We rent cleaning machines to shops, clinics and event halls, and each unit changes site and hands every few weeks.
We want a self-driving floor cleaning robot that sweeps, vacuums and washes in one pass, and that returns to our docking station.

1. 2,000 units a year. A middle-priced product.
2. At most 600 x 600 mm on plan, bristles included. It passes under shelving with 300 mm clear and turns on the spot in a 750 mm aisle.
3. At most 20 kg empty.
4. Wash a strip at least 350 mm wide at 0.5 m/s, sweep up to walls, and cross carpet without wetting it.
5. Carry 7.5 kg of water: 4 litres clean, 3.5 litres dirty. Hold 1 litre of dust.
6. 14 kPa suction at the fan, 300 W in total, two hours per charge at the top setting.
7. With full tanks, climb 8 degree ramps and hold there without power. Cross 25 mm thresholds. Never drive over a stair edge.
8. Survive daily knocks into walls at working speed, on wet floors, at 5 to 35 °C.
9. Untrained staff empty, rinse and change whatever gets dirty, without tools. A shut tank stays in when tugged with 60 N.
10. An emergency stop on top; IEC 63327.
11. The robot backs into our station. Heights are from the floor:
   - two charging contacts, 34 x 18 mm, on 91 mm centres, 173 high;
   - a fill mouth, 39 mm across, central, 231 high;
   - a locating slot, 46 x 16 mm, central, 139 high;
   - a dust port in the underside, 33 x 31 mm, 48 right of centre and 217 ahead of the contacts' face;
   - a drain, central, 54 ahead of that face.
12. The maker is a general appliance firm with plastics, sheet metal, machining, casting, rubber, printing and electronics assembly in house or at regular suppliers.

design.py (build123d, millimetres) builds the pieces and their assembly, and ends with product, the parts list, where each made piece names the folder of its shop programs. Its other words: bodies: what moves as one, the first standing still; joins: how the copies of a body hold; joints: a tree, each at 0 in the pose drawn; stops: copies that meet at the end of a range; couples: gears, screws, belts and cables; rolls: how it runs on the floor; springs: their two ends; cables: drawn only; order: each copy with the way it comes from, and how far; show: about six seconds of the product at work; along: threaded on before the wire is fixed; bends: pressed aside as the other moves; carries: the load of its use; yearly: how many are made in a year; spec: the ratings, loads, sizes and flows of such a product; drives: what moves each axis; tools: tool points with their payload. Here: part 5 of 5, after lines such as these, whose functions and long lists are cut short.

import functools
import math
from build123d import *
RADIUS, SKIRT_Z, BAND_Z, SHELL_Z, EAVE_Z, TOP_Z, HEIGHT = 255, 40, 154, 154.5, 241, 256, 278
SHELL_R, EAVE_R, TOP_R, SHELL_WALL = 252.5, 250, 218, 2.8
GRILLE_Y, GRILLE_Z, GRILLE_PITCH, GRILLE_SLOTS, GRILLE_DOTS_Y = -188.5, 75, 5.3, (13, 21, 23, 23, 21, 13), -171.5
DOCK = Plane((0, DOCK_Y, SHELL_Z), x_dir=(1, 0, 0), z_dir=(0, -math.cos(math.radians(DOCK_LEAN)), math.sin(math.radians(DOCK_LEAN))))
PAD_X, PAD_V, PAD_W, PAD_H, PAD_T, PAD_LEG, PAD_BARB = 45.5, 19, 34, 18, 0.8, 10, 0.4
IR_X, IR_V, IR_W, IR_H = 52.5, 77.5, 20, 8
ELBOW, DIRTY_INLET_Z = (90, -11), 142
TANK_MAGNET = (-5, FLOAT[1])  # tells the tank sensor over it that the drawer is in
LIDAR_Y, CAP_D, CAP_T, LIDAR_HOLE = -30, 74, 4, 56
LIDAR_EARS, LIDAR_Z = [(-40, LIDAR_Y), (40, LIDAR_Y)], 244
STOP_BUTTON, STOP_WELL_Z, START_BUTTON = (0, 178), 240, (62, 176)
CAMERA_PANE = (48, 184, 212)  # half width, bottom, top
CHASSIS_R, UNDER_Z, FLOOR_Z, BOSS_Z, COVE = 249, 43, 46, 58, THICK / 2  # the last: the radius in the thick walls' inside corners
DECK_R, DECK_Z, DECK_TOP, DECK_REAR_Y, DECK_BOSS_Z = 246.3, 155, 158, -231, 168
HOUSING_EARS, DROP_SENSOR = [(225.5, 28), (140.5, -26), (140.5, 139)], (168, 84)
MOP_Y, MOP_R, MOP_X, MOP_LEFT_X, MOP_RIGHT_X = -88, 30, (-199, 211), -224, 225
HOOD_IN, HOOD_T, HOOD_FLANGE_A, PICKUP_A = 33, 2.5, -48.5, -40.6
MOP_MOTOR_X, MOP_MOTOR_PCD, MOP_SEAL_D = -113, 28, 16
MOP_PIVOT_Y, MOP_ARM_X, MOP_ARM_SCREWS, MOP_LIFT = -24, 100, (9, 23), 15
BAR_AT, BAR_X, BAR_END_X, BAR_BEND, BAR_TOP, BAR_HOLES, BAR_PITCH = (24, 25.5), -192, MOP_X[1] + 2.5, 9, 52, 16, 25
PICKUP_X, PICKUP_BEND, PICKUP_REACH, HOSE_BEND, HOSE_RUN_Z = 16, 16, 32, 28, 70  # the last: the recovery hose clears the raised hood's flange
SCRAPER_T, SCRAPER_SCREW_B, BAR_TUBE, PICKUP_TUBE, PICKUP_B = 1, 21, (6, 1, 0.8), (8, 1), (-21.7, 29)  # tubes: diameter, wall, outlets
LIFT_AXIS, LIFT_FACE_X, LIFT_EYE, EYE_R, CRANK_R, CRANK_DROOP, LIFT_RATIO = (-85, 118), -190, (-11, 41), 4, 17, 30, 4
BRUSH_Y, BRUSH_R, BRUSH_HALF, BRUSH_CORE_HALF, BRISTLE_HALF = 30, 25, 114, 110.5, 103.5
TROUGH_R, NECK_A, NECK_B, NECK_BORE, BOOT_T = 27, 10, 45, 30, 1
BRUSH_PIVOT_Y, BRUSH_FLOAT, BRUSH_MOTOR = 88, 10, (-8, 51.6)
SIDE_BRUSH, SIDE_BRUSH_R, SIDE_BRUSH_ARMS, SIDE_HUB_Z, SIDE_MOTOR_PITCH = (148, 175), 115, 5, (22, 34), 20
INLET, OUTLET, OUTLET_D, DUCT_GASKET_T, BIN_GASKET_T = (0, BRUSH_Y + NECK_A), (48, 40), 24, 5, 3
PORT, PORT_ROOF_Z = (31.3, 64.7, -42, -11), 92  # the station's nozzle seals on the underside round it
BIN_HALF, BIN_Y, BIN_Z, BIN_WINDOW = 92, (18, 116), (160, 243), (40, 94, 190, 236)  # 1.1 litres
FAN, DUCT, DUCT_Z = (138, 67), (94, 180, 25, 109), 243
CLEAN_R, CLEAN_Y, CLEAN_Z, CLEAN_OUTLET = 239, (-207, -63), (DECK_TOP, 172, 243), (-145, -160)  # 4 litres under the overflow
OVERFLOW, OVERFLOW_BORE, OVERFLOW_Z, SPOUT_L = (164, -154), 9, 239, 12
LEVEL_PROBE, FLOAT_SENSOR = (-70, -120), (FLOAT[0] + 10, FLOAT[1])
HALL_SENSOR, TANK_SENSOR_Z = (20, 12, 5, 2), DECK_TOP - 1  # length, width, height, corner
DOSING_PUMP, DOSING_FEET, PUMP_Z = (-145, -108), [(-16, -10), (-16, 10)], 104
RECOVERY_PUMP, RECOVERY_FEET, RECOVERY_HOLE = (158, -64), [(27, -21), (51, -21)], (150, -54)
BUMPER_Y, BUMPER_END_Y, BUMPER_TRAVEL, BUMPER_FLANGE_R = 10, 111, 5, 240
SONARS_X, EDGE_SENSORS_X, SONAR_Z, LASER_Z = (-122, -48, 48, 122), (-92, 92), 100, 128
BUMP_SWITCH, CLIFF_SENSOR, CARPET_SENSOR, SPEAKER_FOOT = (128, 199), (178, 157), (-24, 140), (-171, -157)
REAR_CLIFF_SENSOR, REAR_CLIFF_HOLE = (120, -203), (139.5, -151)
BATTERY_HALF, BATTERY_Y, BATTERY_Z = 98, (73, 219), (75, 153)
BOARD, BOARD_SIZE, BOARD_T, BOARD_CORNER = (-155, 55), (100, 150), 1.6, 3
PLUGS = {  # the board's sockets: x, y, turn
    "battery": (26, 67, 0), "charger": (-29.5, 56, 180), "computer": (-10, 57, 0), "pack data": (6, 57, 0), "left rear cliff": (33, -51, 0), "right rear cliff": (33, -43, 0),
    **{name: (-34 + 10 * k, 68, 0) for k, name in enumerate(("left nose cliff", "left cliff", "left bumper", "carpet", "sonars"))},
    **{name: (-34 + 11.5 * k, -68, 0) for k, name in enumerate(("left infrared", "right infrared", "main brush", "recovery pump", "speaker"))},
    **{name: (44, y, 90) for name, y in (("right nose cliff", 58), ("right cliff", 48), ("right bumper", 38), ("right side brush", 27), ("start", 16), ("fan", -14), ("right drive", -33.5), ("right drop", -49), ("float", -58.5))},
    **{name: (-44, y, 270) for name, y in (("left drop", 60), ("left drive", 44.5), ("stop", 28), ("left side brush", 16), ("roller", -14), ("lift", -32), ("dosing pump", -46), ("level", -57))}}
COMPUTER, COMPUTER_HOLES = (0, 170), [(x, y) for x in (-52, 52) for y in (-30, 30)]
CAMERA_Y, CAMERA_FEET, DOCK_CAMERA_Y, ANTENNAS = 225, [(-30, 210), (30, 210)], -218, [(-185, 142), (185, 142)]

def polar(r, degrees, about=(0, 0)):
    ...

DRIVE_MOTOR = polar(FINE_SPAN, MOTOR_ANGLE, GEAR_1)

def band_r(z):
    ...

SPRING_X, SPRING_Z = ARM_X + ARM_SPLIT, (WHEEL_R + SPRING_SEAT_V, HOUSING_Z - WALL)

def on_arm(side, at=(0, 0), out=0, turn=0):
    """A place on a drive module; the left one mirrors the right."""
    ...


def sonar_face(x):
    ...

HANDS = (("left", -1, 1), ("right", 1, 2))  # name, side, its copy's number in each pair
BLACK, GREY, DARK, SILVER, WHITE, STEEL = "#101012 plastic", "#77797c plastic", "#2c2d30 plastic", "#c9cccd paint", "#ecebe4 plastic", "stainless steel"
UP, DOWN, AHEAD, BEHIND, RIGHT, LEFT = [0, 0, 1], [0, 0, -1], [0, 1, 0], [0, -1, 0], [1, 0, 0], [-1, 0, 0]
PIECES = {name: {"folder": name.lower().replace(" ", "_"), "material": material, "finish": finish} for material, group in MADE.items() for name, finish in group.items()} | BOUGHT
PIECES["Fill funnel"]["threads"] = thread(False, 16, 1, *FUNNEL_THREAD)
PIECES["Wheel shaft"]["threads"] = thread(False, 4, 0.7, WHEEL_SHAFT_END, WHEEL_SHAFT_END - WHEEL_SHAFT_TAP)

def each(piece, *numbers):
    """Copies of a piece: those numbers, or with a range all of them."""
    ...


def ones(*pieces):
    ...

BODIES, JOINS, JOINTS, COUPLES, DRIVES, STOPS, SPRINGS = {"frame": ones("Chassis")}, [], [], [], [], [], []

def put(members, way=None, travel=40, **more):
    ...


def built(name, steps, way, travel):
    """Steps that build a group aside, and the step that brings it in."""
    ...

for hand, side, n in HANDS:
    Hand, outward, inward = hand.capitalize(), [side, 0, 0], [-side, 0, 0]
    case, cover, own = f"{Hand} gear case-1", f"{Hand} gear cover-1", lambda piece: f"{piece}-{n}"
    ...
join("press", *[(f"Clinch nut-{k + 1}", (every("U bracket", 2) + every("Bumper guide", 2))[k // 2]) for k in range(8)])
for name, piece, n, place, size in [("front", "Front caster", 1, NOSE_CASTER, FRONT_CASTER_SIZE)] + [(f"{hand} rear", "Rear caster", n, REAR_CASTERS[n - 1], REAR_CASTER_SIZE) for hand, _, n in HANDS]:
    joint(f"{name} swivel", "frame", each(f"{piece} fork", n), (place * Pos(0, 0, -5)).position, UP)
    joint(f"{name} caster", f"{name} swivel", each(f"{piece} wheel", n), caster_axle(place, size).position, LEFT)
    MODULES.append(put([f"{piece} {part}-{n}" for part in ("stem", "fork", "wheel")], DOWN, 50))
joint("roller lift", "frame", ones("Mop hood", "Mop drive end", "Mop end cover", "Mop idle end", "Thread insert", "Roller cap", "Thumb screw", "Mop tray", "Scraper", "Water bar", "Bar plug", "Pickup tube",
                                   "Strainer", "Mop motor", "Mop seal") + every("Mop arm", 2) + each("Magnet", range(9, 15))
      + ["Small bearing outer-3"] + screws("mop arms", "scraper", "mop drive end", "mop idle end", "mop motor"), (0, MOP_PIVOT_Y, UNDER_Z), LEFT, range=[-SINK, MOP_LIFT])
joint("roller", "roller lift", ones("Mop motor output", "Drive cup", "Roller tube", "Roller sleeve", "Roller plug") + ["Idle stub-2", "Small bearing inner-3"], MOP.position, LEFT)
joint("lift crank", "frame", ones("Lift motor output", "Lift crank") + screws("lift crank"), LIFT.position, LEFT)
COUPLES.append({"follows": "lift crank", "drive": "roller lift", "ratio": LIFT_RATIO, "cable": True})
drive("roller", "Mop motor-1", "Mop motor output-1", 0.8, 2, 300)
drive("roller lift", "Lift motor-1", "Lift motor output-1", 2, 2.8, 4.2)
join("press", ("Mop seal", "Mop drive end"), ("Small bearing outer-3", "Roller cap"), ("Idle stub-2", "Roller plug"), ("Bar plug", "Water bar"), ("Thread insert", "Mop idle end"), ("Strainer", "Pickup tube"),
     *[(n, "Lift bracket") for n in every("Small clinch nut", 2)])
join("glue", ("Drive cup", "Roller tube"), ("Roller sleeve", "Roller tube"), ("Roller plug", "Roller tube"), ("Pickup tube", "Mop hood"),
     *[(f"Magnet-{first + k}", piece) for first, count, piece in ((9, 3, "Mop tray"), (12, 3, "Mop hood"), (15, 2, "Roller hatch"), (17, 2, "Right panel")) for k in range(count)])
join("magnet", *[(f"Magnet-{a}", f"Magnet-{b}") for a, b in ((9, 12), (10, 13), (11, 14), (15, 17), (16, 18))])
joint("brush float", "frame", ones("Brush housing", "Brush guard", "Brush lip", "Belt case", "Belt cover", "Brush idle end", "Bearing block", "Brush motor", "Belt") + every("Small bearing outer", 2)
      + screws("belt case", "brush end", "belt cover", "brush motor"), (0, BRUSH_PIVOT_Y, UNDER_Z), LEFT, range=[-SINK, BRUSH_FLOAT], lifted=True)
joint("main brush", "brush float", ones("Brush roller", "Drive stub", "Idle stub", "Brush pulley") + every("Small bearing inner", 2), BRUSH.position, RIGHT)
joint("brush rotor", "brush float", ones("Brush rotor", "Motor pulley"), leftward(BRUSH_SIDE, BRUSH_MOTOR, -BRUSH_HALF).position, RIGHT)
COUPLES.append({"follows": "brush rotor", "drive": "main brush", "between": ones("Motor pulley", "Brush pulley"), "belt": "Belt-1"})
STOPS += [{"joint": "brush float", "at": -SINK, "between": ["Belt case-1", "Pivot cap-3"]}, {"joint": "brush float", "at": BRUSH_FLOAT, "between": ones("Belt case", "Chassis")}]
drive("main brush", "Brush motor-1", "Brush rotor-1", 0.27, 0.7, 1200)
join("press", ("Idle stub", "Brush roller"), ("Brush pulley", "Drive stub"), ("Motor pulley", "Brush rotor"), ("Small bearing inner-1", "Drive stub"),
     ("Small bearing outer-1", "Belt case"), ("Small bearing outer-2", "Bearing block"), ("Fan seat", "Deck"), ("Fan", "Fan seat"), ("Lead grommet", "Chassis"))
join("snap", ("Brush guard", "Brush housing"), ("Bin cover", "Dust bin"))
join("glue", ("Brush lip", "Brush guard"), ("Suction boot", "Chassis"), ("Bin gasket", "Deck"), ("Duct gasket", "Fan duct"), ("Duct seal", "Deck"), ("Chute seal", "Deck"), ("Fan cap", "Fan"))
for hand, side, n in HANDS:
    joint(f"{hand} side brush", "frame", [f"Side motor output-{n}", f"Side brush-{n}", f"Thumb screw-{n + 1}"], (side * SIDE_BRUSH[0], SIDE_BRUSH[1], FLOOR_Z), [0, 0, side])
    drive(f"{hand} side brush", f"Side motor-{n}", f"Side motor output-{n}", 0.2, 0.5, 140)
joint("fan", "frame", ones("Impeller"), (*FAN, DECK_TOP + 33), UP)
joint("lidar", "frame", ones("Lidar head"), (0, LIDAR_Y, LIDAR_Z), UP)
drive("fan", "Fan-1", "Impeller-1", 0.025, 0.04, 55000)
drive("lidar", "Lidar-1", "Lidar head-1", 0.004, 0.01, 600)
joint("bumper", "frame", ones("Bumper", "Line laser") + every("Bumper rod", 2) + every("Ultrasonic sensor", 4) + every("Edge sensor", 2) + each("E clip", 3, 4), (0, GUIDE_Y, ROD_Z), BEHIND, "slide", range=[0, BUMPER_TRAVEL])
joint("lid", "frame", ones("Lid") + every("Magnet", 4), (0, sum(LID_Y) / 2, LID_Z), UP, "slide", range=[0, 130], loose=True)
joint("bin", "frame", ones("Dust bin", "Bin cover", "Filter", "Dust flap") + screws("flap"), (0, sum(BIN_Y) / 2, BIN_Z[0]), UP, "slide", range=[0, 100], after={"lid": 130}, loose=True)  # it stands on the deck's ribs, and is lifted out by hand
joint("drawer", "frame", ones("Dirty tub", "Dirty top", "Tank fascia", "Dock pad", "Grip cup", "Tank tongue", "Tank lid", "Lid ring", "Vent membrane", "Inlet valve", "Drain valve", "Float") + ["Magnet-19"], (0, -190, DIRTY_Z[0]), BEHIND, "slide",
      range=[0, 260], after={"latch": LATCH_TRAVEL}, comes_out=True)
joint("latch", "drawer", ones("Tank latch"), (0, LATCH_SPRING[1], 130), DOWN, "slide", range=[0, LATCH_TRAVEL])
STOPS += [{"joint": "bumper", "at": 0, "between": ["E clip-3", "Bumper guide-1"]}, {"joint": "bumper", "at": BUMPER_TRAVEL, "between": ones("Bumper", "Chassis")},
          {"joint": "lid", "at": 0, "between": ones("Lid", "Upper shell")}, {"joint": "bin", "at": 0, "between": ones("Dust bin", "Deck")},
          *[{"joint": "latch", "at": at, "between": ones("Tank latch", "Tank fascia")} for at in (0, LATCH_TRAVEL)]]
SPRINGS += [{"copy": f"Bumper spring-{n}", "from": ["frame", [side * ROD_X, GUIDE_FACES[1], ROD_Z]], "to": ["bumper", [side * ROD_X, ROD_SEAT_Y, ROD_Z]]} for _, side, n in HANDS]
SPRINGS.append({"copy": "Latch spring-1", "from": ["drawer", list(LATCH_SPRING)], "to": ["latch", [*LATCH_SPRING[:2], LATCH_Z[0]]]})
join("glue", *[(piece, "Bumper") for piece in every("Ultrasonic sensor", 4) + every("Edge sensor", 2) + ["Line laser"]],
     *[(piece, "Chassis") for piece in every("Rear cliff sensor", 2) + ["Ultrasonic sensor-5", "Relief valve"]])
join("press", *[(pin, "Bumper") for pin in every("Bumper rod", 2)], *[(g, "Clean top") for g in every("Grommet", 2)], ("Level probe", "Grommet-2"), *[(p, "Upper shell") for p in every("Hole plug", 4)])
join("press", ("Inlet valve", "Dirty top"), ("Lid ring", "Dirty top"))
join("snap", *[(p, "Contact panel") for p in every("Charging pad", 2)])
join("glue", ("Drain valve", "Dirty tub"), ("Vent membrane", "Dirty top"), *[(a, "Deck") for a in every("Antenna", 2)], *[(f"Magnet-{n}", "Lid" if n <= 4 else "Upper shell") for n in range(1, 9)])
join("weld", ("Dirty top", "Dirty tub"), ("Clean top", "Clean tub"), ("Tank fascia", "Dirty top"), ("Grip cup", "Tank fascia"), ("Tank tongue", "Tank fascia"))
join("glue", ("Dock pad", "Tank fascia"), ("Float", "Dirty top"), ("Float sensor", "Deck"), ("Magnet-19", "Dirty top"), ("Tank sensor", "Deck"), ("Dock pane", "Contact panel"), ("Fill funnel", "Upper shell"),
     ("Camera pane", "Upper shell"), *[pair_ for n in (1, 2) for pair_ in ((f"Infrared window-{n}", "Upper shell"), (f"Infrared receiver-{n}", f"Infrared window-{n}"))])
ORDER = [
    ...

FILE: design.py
    # what the user takes out goes in last, without a tool
    {"group": "brush", "steps": [put("Brush roller"), put("Idle stub", RIGHT), *built("block", [put("Bearing block"), put(["Small bearing inner-2", "Small bearing outer-2"], LEFT)], RIGHT, 20)]},
    put("@brush", path=[[10, 0, 0], [0, 0, -70]]), *built("guard", [put("Brush guard"), put("Brush lip", DOWN)], DOWN, 40),
    *built("washing roller", [put("Roller tube"), put("Drive cup", LEFT, 120), put("Roller sleeve", RIGHT, 420), *built("plug", [put("Roller plug"), put("Idle stub-2", RIGHT)], RIGHT, 30)], RIGHT, 460),
    *built("cap", [put("Roller cap"), put(["Small bearing inner-3", "Small bearing outer-3"], LEFT)], RIGHT, 60), put("Thumb screw", RIGHT, 15),
    *built("side hatch", [put("Roller hatch"), put(each("Magnet", 15, 16), LEFT, 15)], RIGHT, 40), *built("tray", [put("Mop tray"), put(each("Magnet", range(9, 12)), UP, 15)], DOWN, 50),
]


# ---- Electrics
# 22.4 V rail: the pack, through a 20 A fuse; 13.4 A at 300 W. The pads charge it at 12 A through a relay that closes only when docked. Its gauge has a lead of its own.
# Logic branch, 1.6 A: a 3 A fuse and a MOSFET that the start button closes and the controller holds; a long press or a low pack ends the hold, and nothing draws.
# The pads feed that branch through a 3 A fuse and a diode, so the station wakes a robot that is off or flat.
# Stop loop: the logic branch through the stop button. It feeds the coil of the motor rail's relay, the rail's precharge and both brakes.
# Motor rail: 22.4 V behind a 31 A relay. It is precharged through 10 ohms before the relay closes, and measured, so that a welded contact is found.
# 12 V, 1.3 A and 5 V, 0.6 A: step-down converters on the logic branch, which stay on at a stop. 3.3 V, 0.1 A: a regulator from 5 V.
# Drive motors (3 A peak), roller motor (4.5 A) and fan (8 A) carry their drivers: motor rail, PWM and tacho, on the lead of that name.
# Brakes (0.2 A each): one MOSFET; they share the drive leads, and close at a stop, a blown fuse or a flat pack. The lift's worm locks itself.
# Main brush (4.5 A stalled), side brushes and pumps (0.6 A): a fuse, MOSFET, flyback diode and shunt each; the controller cuts a stall off in 0.3 s.
# Lift (0.4 A): DRV8871 bridge; its angle sensor shares the lead, and has 3.3 V like the analogue input that reads it.
# An accelerometer on the board, at 3.3 V, finds the slopes on which the controller raises the roller.
# Edge, cliff, drop, bumper, carpet, infrared, level and float sensors and the chain of sonars have 5 V; they and the start button each reach an input of the controller.
# The tank sensor shares the float sensor's three wires. Either pulls that input low, so both pumps stop while the dirty tank is full or out.
# The rear cliff sensors lead the rear casters by 40, and the robot reverses at 0.2 m/s at most, from which it stops in 15.
# The computer has 12 V and a serial line from the board; lidar, cameras, line laser and antennas plug into it.
# The first five are no leads but hoses, which end at the spouts that they slip over; plugs, ties and clips aren't drawn

FREE_RUN = 100


def cable(d, finish, start, way, end, body="frame", rides=0):
    """From start to end along the axes: "z190" goes to that height, "z" to the end's, and "xy" slants to its place in plan. Bends have a radius of over three diameters.
    A lead that starts on a moving body rides on it for so many bends, and hangs free over the next run, and over its bend too if that run is short."""
    corners, r = [Vector(start)], 3.1 * d
    for move in way.split():
        at, axes = list(corners[-1]), move.rstrip("-.0123456789")
        for k in map("xyz".index, axes):
            at[k] = float(move[len(axes):] or tuple(end)[k])
        corners.append(Vector(at))
    ways = [(b - a).normalized() for a, b in zip(corners, corners[1:])]
    through = [(body, corners[0], ways[0])]
    for k, (corner, a, b) in enumerate(zip(corners[1:], ways, ways[1:])):
        on = body if k < rides else "frame"
        free = body != "frame" and k == rides and (corner - corners[k]).length < FREE_RUN
        through += [(on, corner - a * r, a)] * (not free) + [(on, corner + b * r, b)]
    through.append((body if rides >= len(ways) else "frame", corners[-1], ways[-1]))
    through = [point for point, before in zip(through, [None] + through) if not before or (point[1] - before[1]).length > 1]
    return {"d": d, "finish": finish, "through": [[on, [round(v, 2) for v in at], [round(v, 3) for v in toward]] for on, at, toward in through]}


def plug(name, aside=0):
    return BOARD[0] + PLUGS[name][0] + aside, BOARD[1] + PLUGS[name][1], DECK_BOSS_Z + BOARD_T


def port(x, y):
    return COMPUTER[0] + x, COMPUTER[1] + y, DECK_BOSS_Z + 10


def behind_dock(x, v, depth):
    return DOCK.from_local_coords((x, v, -depth))


def sonar_back(k, aside):
    return SONARS_X[k] + aside, sonar_face(SONARS_X[k]) - 14, SONAR_Z


def edge_back(side):
    return side * EDGE_SENSORS_X[1], sonar_face(EDGE_SENSORS_X[1]) - 14, SONAR_Z + 5


def rear_cliff_lead(side):
    return side * REAR_CLIFF_SENSOR[0], REAR_CLIFF_SENSOR[1] + 5, UNDER_Z - 1.2


def sided(side, at, z, aside=0):
    return side * (at[0] + aside), at[1], z


LIFT_CORD = [("roller lift", (MOP_Y + LIFT_EYE[0], MOP_R + LIFT_EYE[1])), ("lift crank", polar(CRANK_R, 180 + CRANK_DROOP, LIFT_AXIS))]
POWER, RED, SIGNAL, HOSE = "black rubber", "#b3221c plastic", "#8a8d92 plastic", "#d5e6ea plastic"
RECOVERY_HOSE = cable(9, HOSE, (RECOVERY_PUMP[0] - HOSE_BEND, MOP_Y + PICKUP_A, HOSE_RUN_Z), "x z y", (RECOVERY_PUMP[0], RECOVERY_PUMP[1] - 26, PUMP_Z + 24))
RECOVERY_HOSE["through"].insert(0, ["roller lift", [PICKUP_X + PICKUP_REACH, MOP_Y + PICKUP_A, MOP_R + PICKUP_B[1]], RIGHT])
CABLES = [
    cable(6, HOSE, (CLEAN_OUTLET[0], CLEAN_OUTLET[1], CLEAN_Z[0] - SPOUT_L), "z y", (DOSING_PUMP[0], DOSING_PUMP[1] - 27, PUMP_Z + 12)),  # fresh water, tank to pump
    cable(6, HOSE, (BAR_X, MOP_Y + BAR_AT[0], MOP_R + BAR_TOP), "z x y", (DOSING_PUMP[0], DOSING_PUMP[1] + 24, PUMP_Z + 12), "roller lift"),  # fresh water, pump to bar
    RECOVERY_HOSE,  # dirty water, tray to pump
    cable(9, HOSE, (*RECOVERY_HOLE, PUMP_Z + 42), "z204 xy z", (*ELBOW, DECK_Z + 18)),  # dirty water, pump to elbow
    cable(13, HOSE, (*OVERFLOW, CLEAN_Z[0] - SPOUT_L), "z", (*OVERFLOW, FLOOR_Z + 26)),  # overflow
    {"d": 1.5, "finish": STEEL, "through": [[body, [MOP_X[0] + 1.8, round(y, 2), round(z, 2)], UP] for body, (y, z) in LIFT_CORD]},  # the lift's wire rope; the hook that is crimped on each end and turns in its eye isn't drawn
    cable(6, POWER, (-BATTERY_HALF - 6, BATTERY_Y[1] - 55, BATTERY_Z[1] - 30), "x-168 z164 x z208 y z", plug("battery")),  # battery
    cable(2, SIGNAL, (-BATTERY_HALF - 6, BATTERY_Y[1] - 46, BATTERY_Z[1] - 33), "x z210 y z", plug("pack data", -3)),  # the pack's gauge
    cable(4, POWER, (MOP_MOTOR_X - 82, MOP_Y - 8, MOP_R), "x-210 z146 x-140 y-6 x-86 z202 x y z", plug("roller"), "roller lift", 1),  # roller
    cable(4, POWER, (FAN[0] - 8, FAN[1], DECK_TOP + 6), "z114 x-84 y0 z198 x y z", plug("fan")),  # fan
    cable(4, POWER, on_arm(-1, (DRIVE_MOTOR[0], DRIVE_MOTOR[1] + 20), -33).position, "z142 y60 x-70 y-7 z220 x y z", plug("left drive"), "left arm"),  # left drive and brake
    cable(4, POWER, on_arm(1, (DRIVE_MOTOR[0], DRIVE_MOTOR[1] + 20), -33).position, "z150 y68 x-92 y-6 z198 x-140 y x z", plug("right drive"), "right arm"),  # right drive and brake
    cable(3, RED, behind_dock(PAD_W / 2 - PAD_X, PAD_V, PAD_LEG - 2 * PAD_T), "y-212 z246 x-52 y8 x y z", plug("charger", -2.5)),  # charging pad
    cable(3, POWER, behind_dock(PAD_X - PAD_W / 2, PAD_V, PAD_LEG - 2 * PAD_T), "y-212 x-56 z248 y4 x z228 y z", plug("charger", 2.5)),  # charging pad
    cable(3, POWER, (57 - BRUSH_HALF, BRUSH_Y + BRUSH_MOTOR[0], BRUSH_R + BRUSH_MOTOR[1]), "x-42 z132 y0 z162 y-32 x z194 y z", plug("main brush"), "brush float"),  # main brush
    cable(3, POWER, (LIFT_FACE_X + 10.5, LIFT_AXIS[0] - 64, LIFT_AXIS[1] + 3), "y-166 z140 x-136 y-10 x-84 z194 x-180 y x z", plug("lift")),  # lift
    cable(3, POWER, port(-50, -8), "z194 y132 x y z", plug("computer")),  # computer
    cable(2.5, POWER, sided(-1, SIDE_BRUSH, FLOOR_Z + 60), "z130 y154 z202 y x z", plug("left side brush")),  # left side brush
    cable(2.5, POWER, sided(1, SIDE_BRUSH, FLOOR_Z + 60), "z126 y154 z162 x z198 y z", plug("right side brush")),  # right side brush
    cable(2.5, POWER, (*DOSING_PUMP, PUMP_Z + 23), "z142 x-164 y-88 x-140 y-6 x-80 z162 y-26 x-220 y z194 x z", plug("dosing pump")),  # dosing pump
    cable(2.5, POWER, (RECOVERY_PUMP[0] + 52, RECOVERY_PUMP[1], PUMP_Z + 30.5), "z150 x136 y64 z134 x-72 y-14 x-88 z194 y-34 x y z", plug("recovery pump")),  # recovery pump
    cable(2, SIGNAL, sonar_back(3, -3), "y198 x104 y226 x y", sonar_back(2, 3), "bumper", 9),  # sonar chain
    cable(2, SIGNAL, sonar_back(2, -3), "y226 x y", sonar_back(1, 3), "bumper", 9),  # sonar chain
    cable(2, SIGNAL, sonar_back(1, -3), "y226 x-104 y198 x y", sonar_back(0, 3), "bumper", 9),  # sonar chain
    cable(2.5, RED, (*STOP_BUTTON, STOP_WELL_Z - 34), "z194 y128 z214 x y z", plug("stop")),  # stop button
    cable(2, SIGNAL, (*START_BUTTON, TOP_Z - 22), "z218 y128 x y z", plug("start")),  # start button
    cable(2, SIGNAL, (*CARPET_SENSOR, UNDER_Z + 14), "z72 x-54 y156 x-130 y169 z132 x z200 y z", plug("carpet")),  # carpet sensor
    cable(2, SIGNAL, sided(-1, DROP_SENSOR, SPRING_Z[1] - 5, -6), "x-132 y158 x-160 z192 y134 x y z", plug("left drop")),  # left drop sensor
    cable(2, SIGNAL, edge_back(-1), "y223 x-110 y194 x-138 z148 y158 z206 y x z", plug("left nose cliff"), "bumper", 2),  # left edge sensor
    cable(2, SIGNAL, sided(-1, CLIFF_SENSOR, BOSS_Z + 2), "z72 x-194 z148 x-164 z198 y x z", plug("left cliff")),  # left cliff sensor
    cable(2, SIGNAL, sided(-1, BUMP_SWITCH, BOSS_Z + 12, 4), "z110 y172 x z196 y z", plug("left bumper")),  # left bumper switch
    cable(2, SIGNAL, behind_dock(-IR_X, IR_V, SHELL_WALL + 8.5), "y-208 x-32 z248 x-48 y8 z208 x z192 y z", plug("left infrared")),  # left infrared receiver
    cable(2, SIGNAL, sided(1, DROP_SENSOR, SPRING_Z[1] - 5, -6), "x112 y62 x-28 y-8 z192 y x z", plug("right drop")),  # right drop sensor
    cable(2, SIGNAL, edge_back(1), "y223 x110 y166 x132 z192 y128 x y z", plug("right nose cliff"), "bumper", 2),  # right edge sensor
    cable(2, SIGNAL, sided(1, CLIFF_SENSOR, BOSS_Z + 2), "z72 x152 z162 y176 x-134 z198 y x z", plug("right cliff")),  # right cliff sensor
    cable(2, SIGNAL, sided(1, BUMP_SWITCH, BOSS_Z + 12, 4), "z130 x148 y158 z162 x-104 z218 x-128 y z198 x z", plug("right bumper")),  # right bumper switch
    cable(2, SIGNAL, behind_dock(IR_X, IR_V, SHELL_WALL + 8.5), "y-214 z248 y-58 z194 x y z", plug("right infrared")),  # right infrared receiver
    cable(2, SIGNAL, rear_cliff_lead(-1), "y-151 x-141.5 z100 y-15 x-94 z206 y-30 x y z", plug("left rear cliff")),  # left rear cliff sensor
    cable(2, SIGNAL, rear_cliff_lead(1), "y-151 x141.5 z144 y61 z128 x-64 y-12 z212 x y z", plug("right rear cliff")),  # right rear cliff sensor
    cable(2, SIGNAL, sonar_back(0, -3), "y196 x-148 z138 y172 z162 x-132 y150 x z198 y z", plug("sonars"), "bumper"),  # sonars
    cable(2, SIGNAL, (0, RADIUS + BUMPER_Y - 17, LASER_Z), "y226 x104 y162 x136 z196 y x z", port(10, -29), "bumper"),  # line laser
    cable(2, SIGNAL, (LEVEL_PROBE[0] - 9, LEVEL_PROBE[1], CLEAN_Z[2] + 4.5), "x-184 y-54 z194 x y z", plug("level")),  # level probe
    cable(2, SIGNAL, (*FLOAT_SENSOR, DECK_TOP + 5), "z206 y x z", plug("float")),  # float sensor
    cable(2, SIGNAL, (*TANK_MAGNET, TANK_SENSOR_Z + HALL_SENSOR[2]), "z176 x z", (FLOAT_SENSOR[0] - 6, FLOAT_SENSOR[1], DECK_TOP + HALL_SENSOR[2])),  # tank sensor
    cable(2, SIGNAL, (*polar(234.5, 180 + math.degrees(math.asin(-GRILLE_Y / band_r(GRILLE_Z)))), GRILLE_Z + 8), "z132 x-140 y-10 x-76 z166 y-28 x z192 y z", plug("speaker")),  # speaker
    cable(3, SIGNAL, (0, LIDAR_Y, LIDAR_Z - 18), "z202 y4 x-104 y x z", port(-10, -29)),  # lidar
    cable(2.5, SIGNAL, (0, DOCK_CAMERA_Y - 14, DECK_BOSS_Z + 17), "z200 x-24 y-212 z248 y-56 z198 y6 x-106 y x z", port(-30, -29)),  # dock camera
    cable(3, SIGNAL, (32, CAMERA_Y - 10, sum(CAMERA_PANE[1:]) / 2), "y200 x12 y x z", port(50, 9)),  # depth camera

    cable(2, POWER, sided(-1, ANTENNAS[1], DECK_TOP + 8, -5), "x-66 y z192 x z", port(-50, 9)),  # antenna
    cable(2, POWER, sided(1, ANTENNAS[1], DECK_TOP + 8, -5), "x130 z192 x y z", port(50, -8)),  # antenna
]
RUN = {"left side brush": 900, "right side brush": 900, "main brush": 1440, "roller": 1080, "fan": 1800, "lidar": 1440}

product = {
    "name": "Commercial floor cleaning robot",
    "yearly": 2000,
    "pieces": PIECES,
    "bodies": BODIES,
    "joins": JOINS,
    "joints": JOINTS,
    "stops": STOPS,
    "couples": COUPLES,
    "drives": DRIVES,
    "springs": SPRINGS,
    "bends": [ones("Suction boot", "Brush housing")],
    "cables": CABLES,
    "tools": [{"on": "Chassis-1", "at": [0, sum(CLEAN_Y) / 2, DECK_Z], "payload_kg": 7.5}],  # both tanks full
    "carries": [{"on": ["Clean tub-1"], "newtons": 40}, {"on": ["Dirty tub-1"], "newtons": 35}],
    "rolls": {"along": AHEAD, "wheels": [[f"{hand} wheel", f"Tyre-{n}"] for hand, _, n in HANDS] + [["front caster", "Front caster wheel-1"]]
              + [[f"{hand} rear caster", f"Rear caster wheel-{n}"] for hand, _, n in HANDS]},
    "order": ORDER,
    "show": [{"move": {"roll": 300, **RUN}, "seconds": 2.5, "steady": True},
             {"move": {"roller lift": MOP_LIFT, "lidar": RUN["lidar"] + 540}, "seconds": 1},
             {"move": {"roll": 0, **{name: 2 * turn + 360 for name, turn in RUN.items() if name != "roller"}}, "seconds": 2.5, "steady": True},
             {"move": {"roller lift": 0}, "seconds": 0.8}],
    "spec": {"size": [2 * RADIUS, 2 * RADIUS + BUMPER_Y, HEIGHT], "grams": 17800, "volts": 22.4, "watts": 300, "run_hours": 2,
             "flows": [{"of": "air", "bar": 0.14, "in": [0, INLET[1], BRUSH_R + NECK_B - 5], "out": [-40, INLET[1], BIN_Z[1] - 20], "bore": 24},
                       {"of": "air", "bar": 0.14, "in": [DUCT[0] - 1, FAN[1], BIN_WINDOW[2] + 20], "out": [FAN[0] - 21, FAN[1] + 8, DECK_Z + 1]},
                       {"of": "air", "bar": 0.2, "in": [*OUTLET, DECK_Z], "out": [OUTLET[0], sum(PORT[2:]) / 2, FLOOR_Z], "bore": OUTLET_D}]},
}
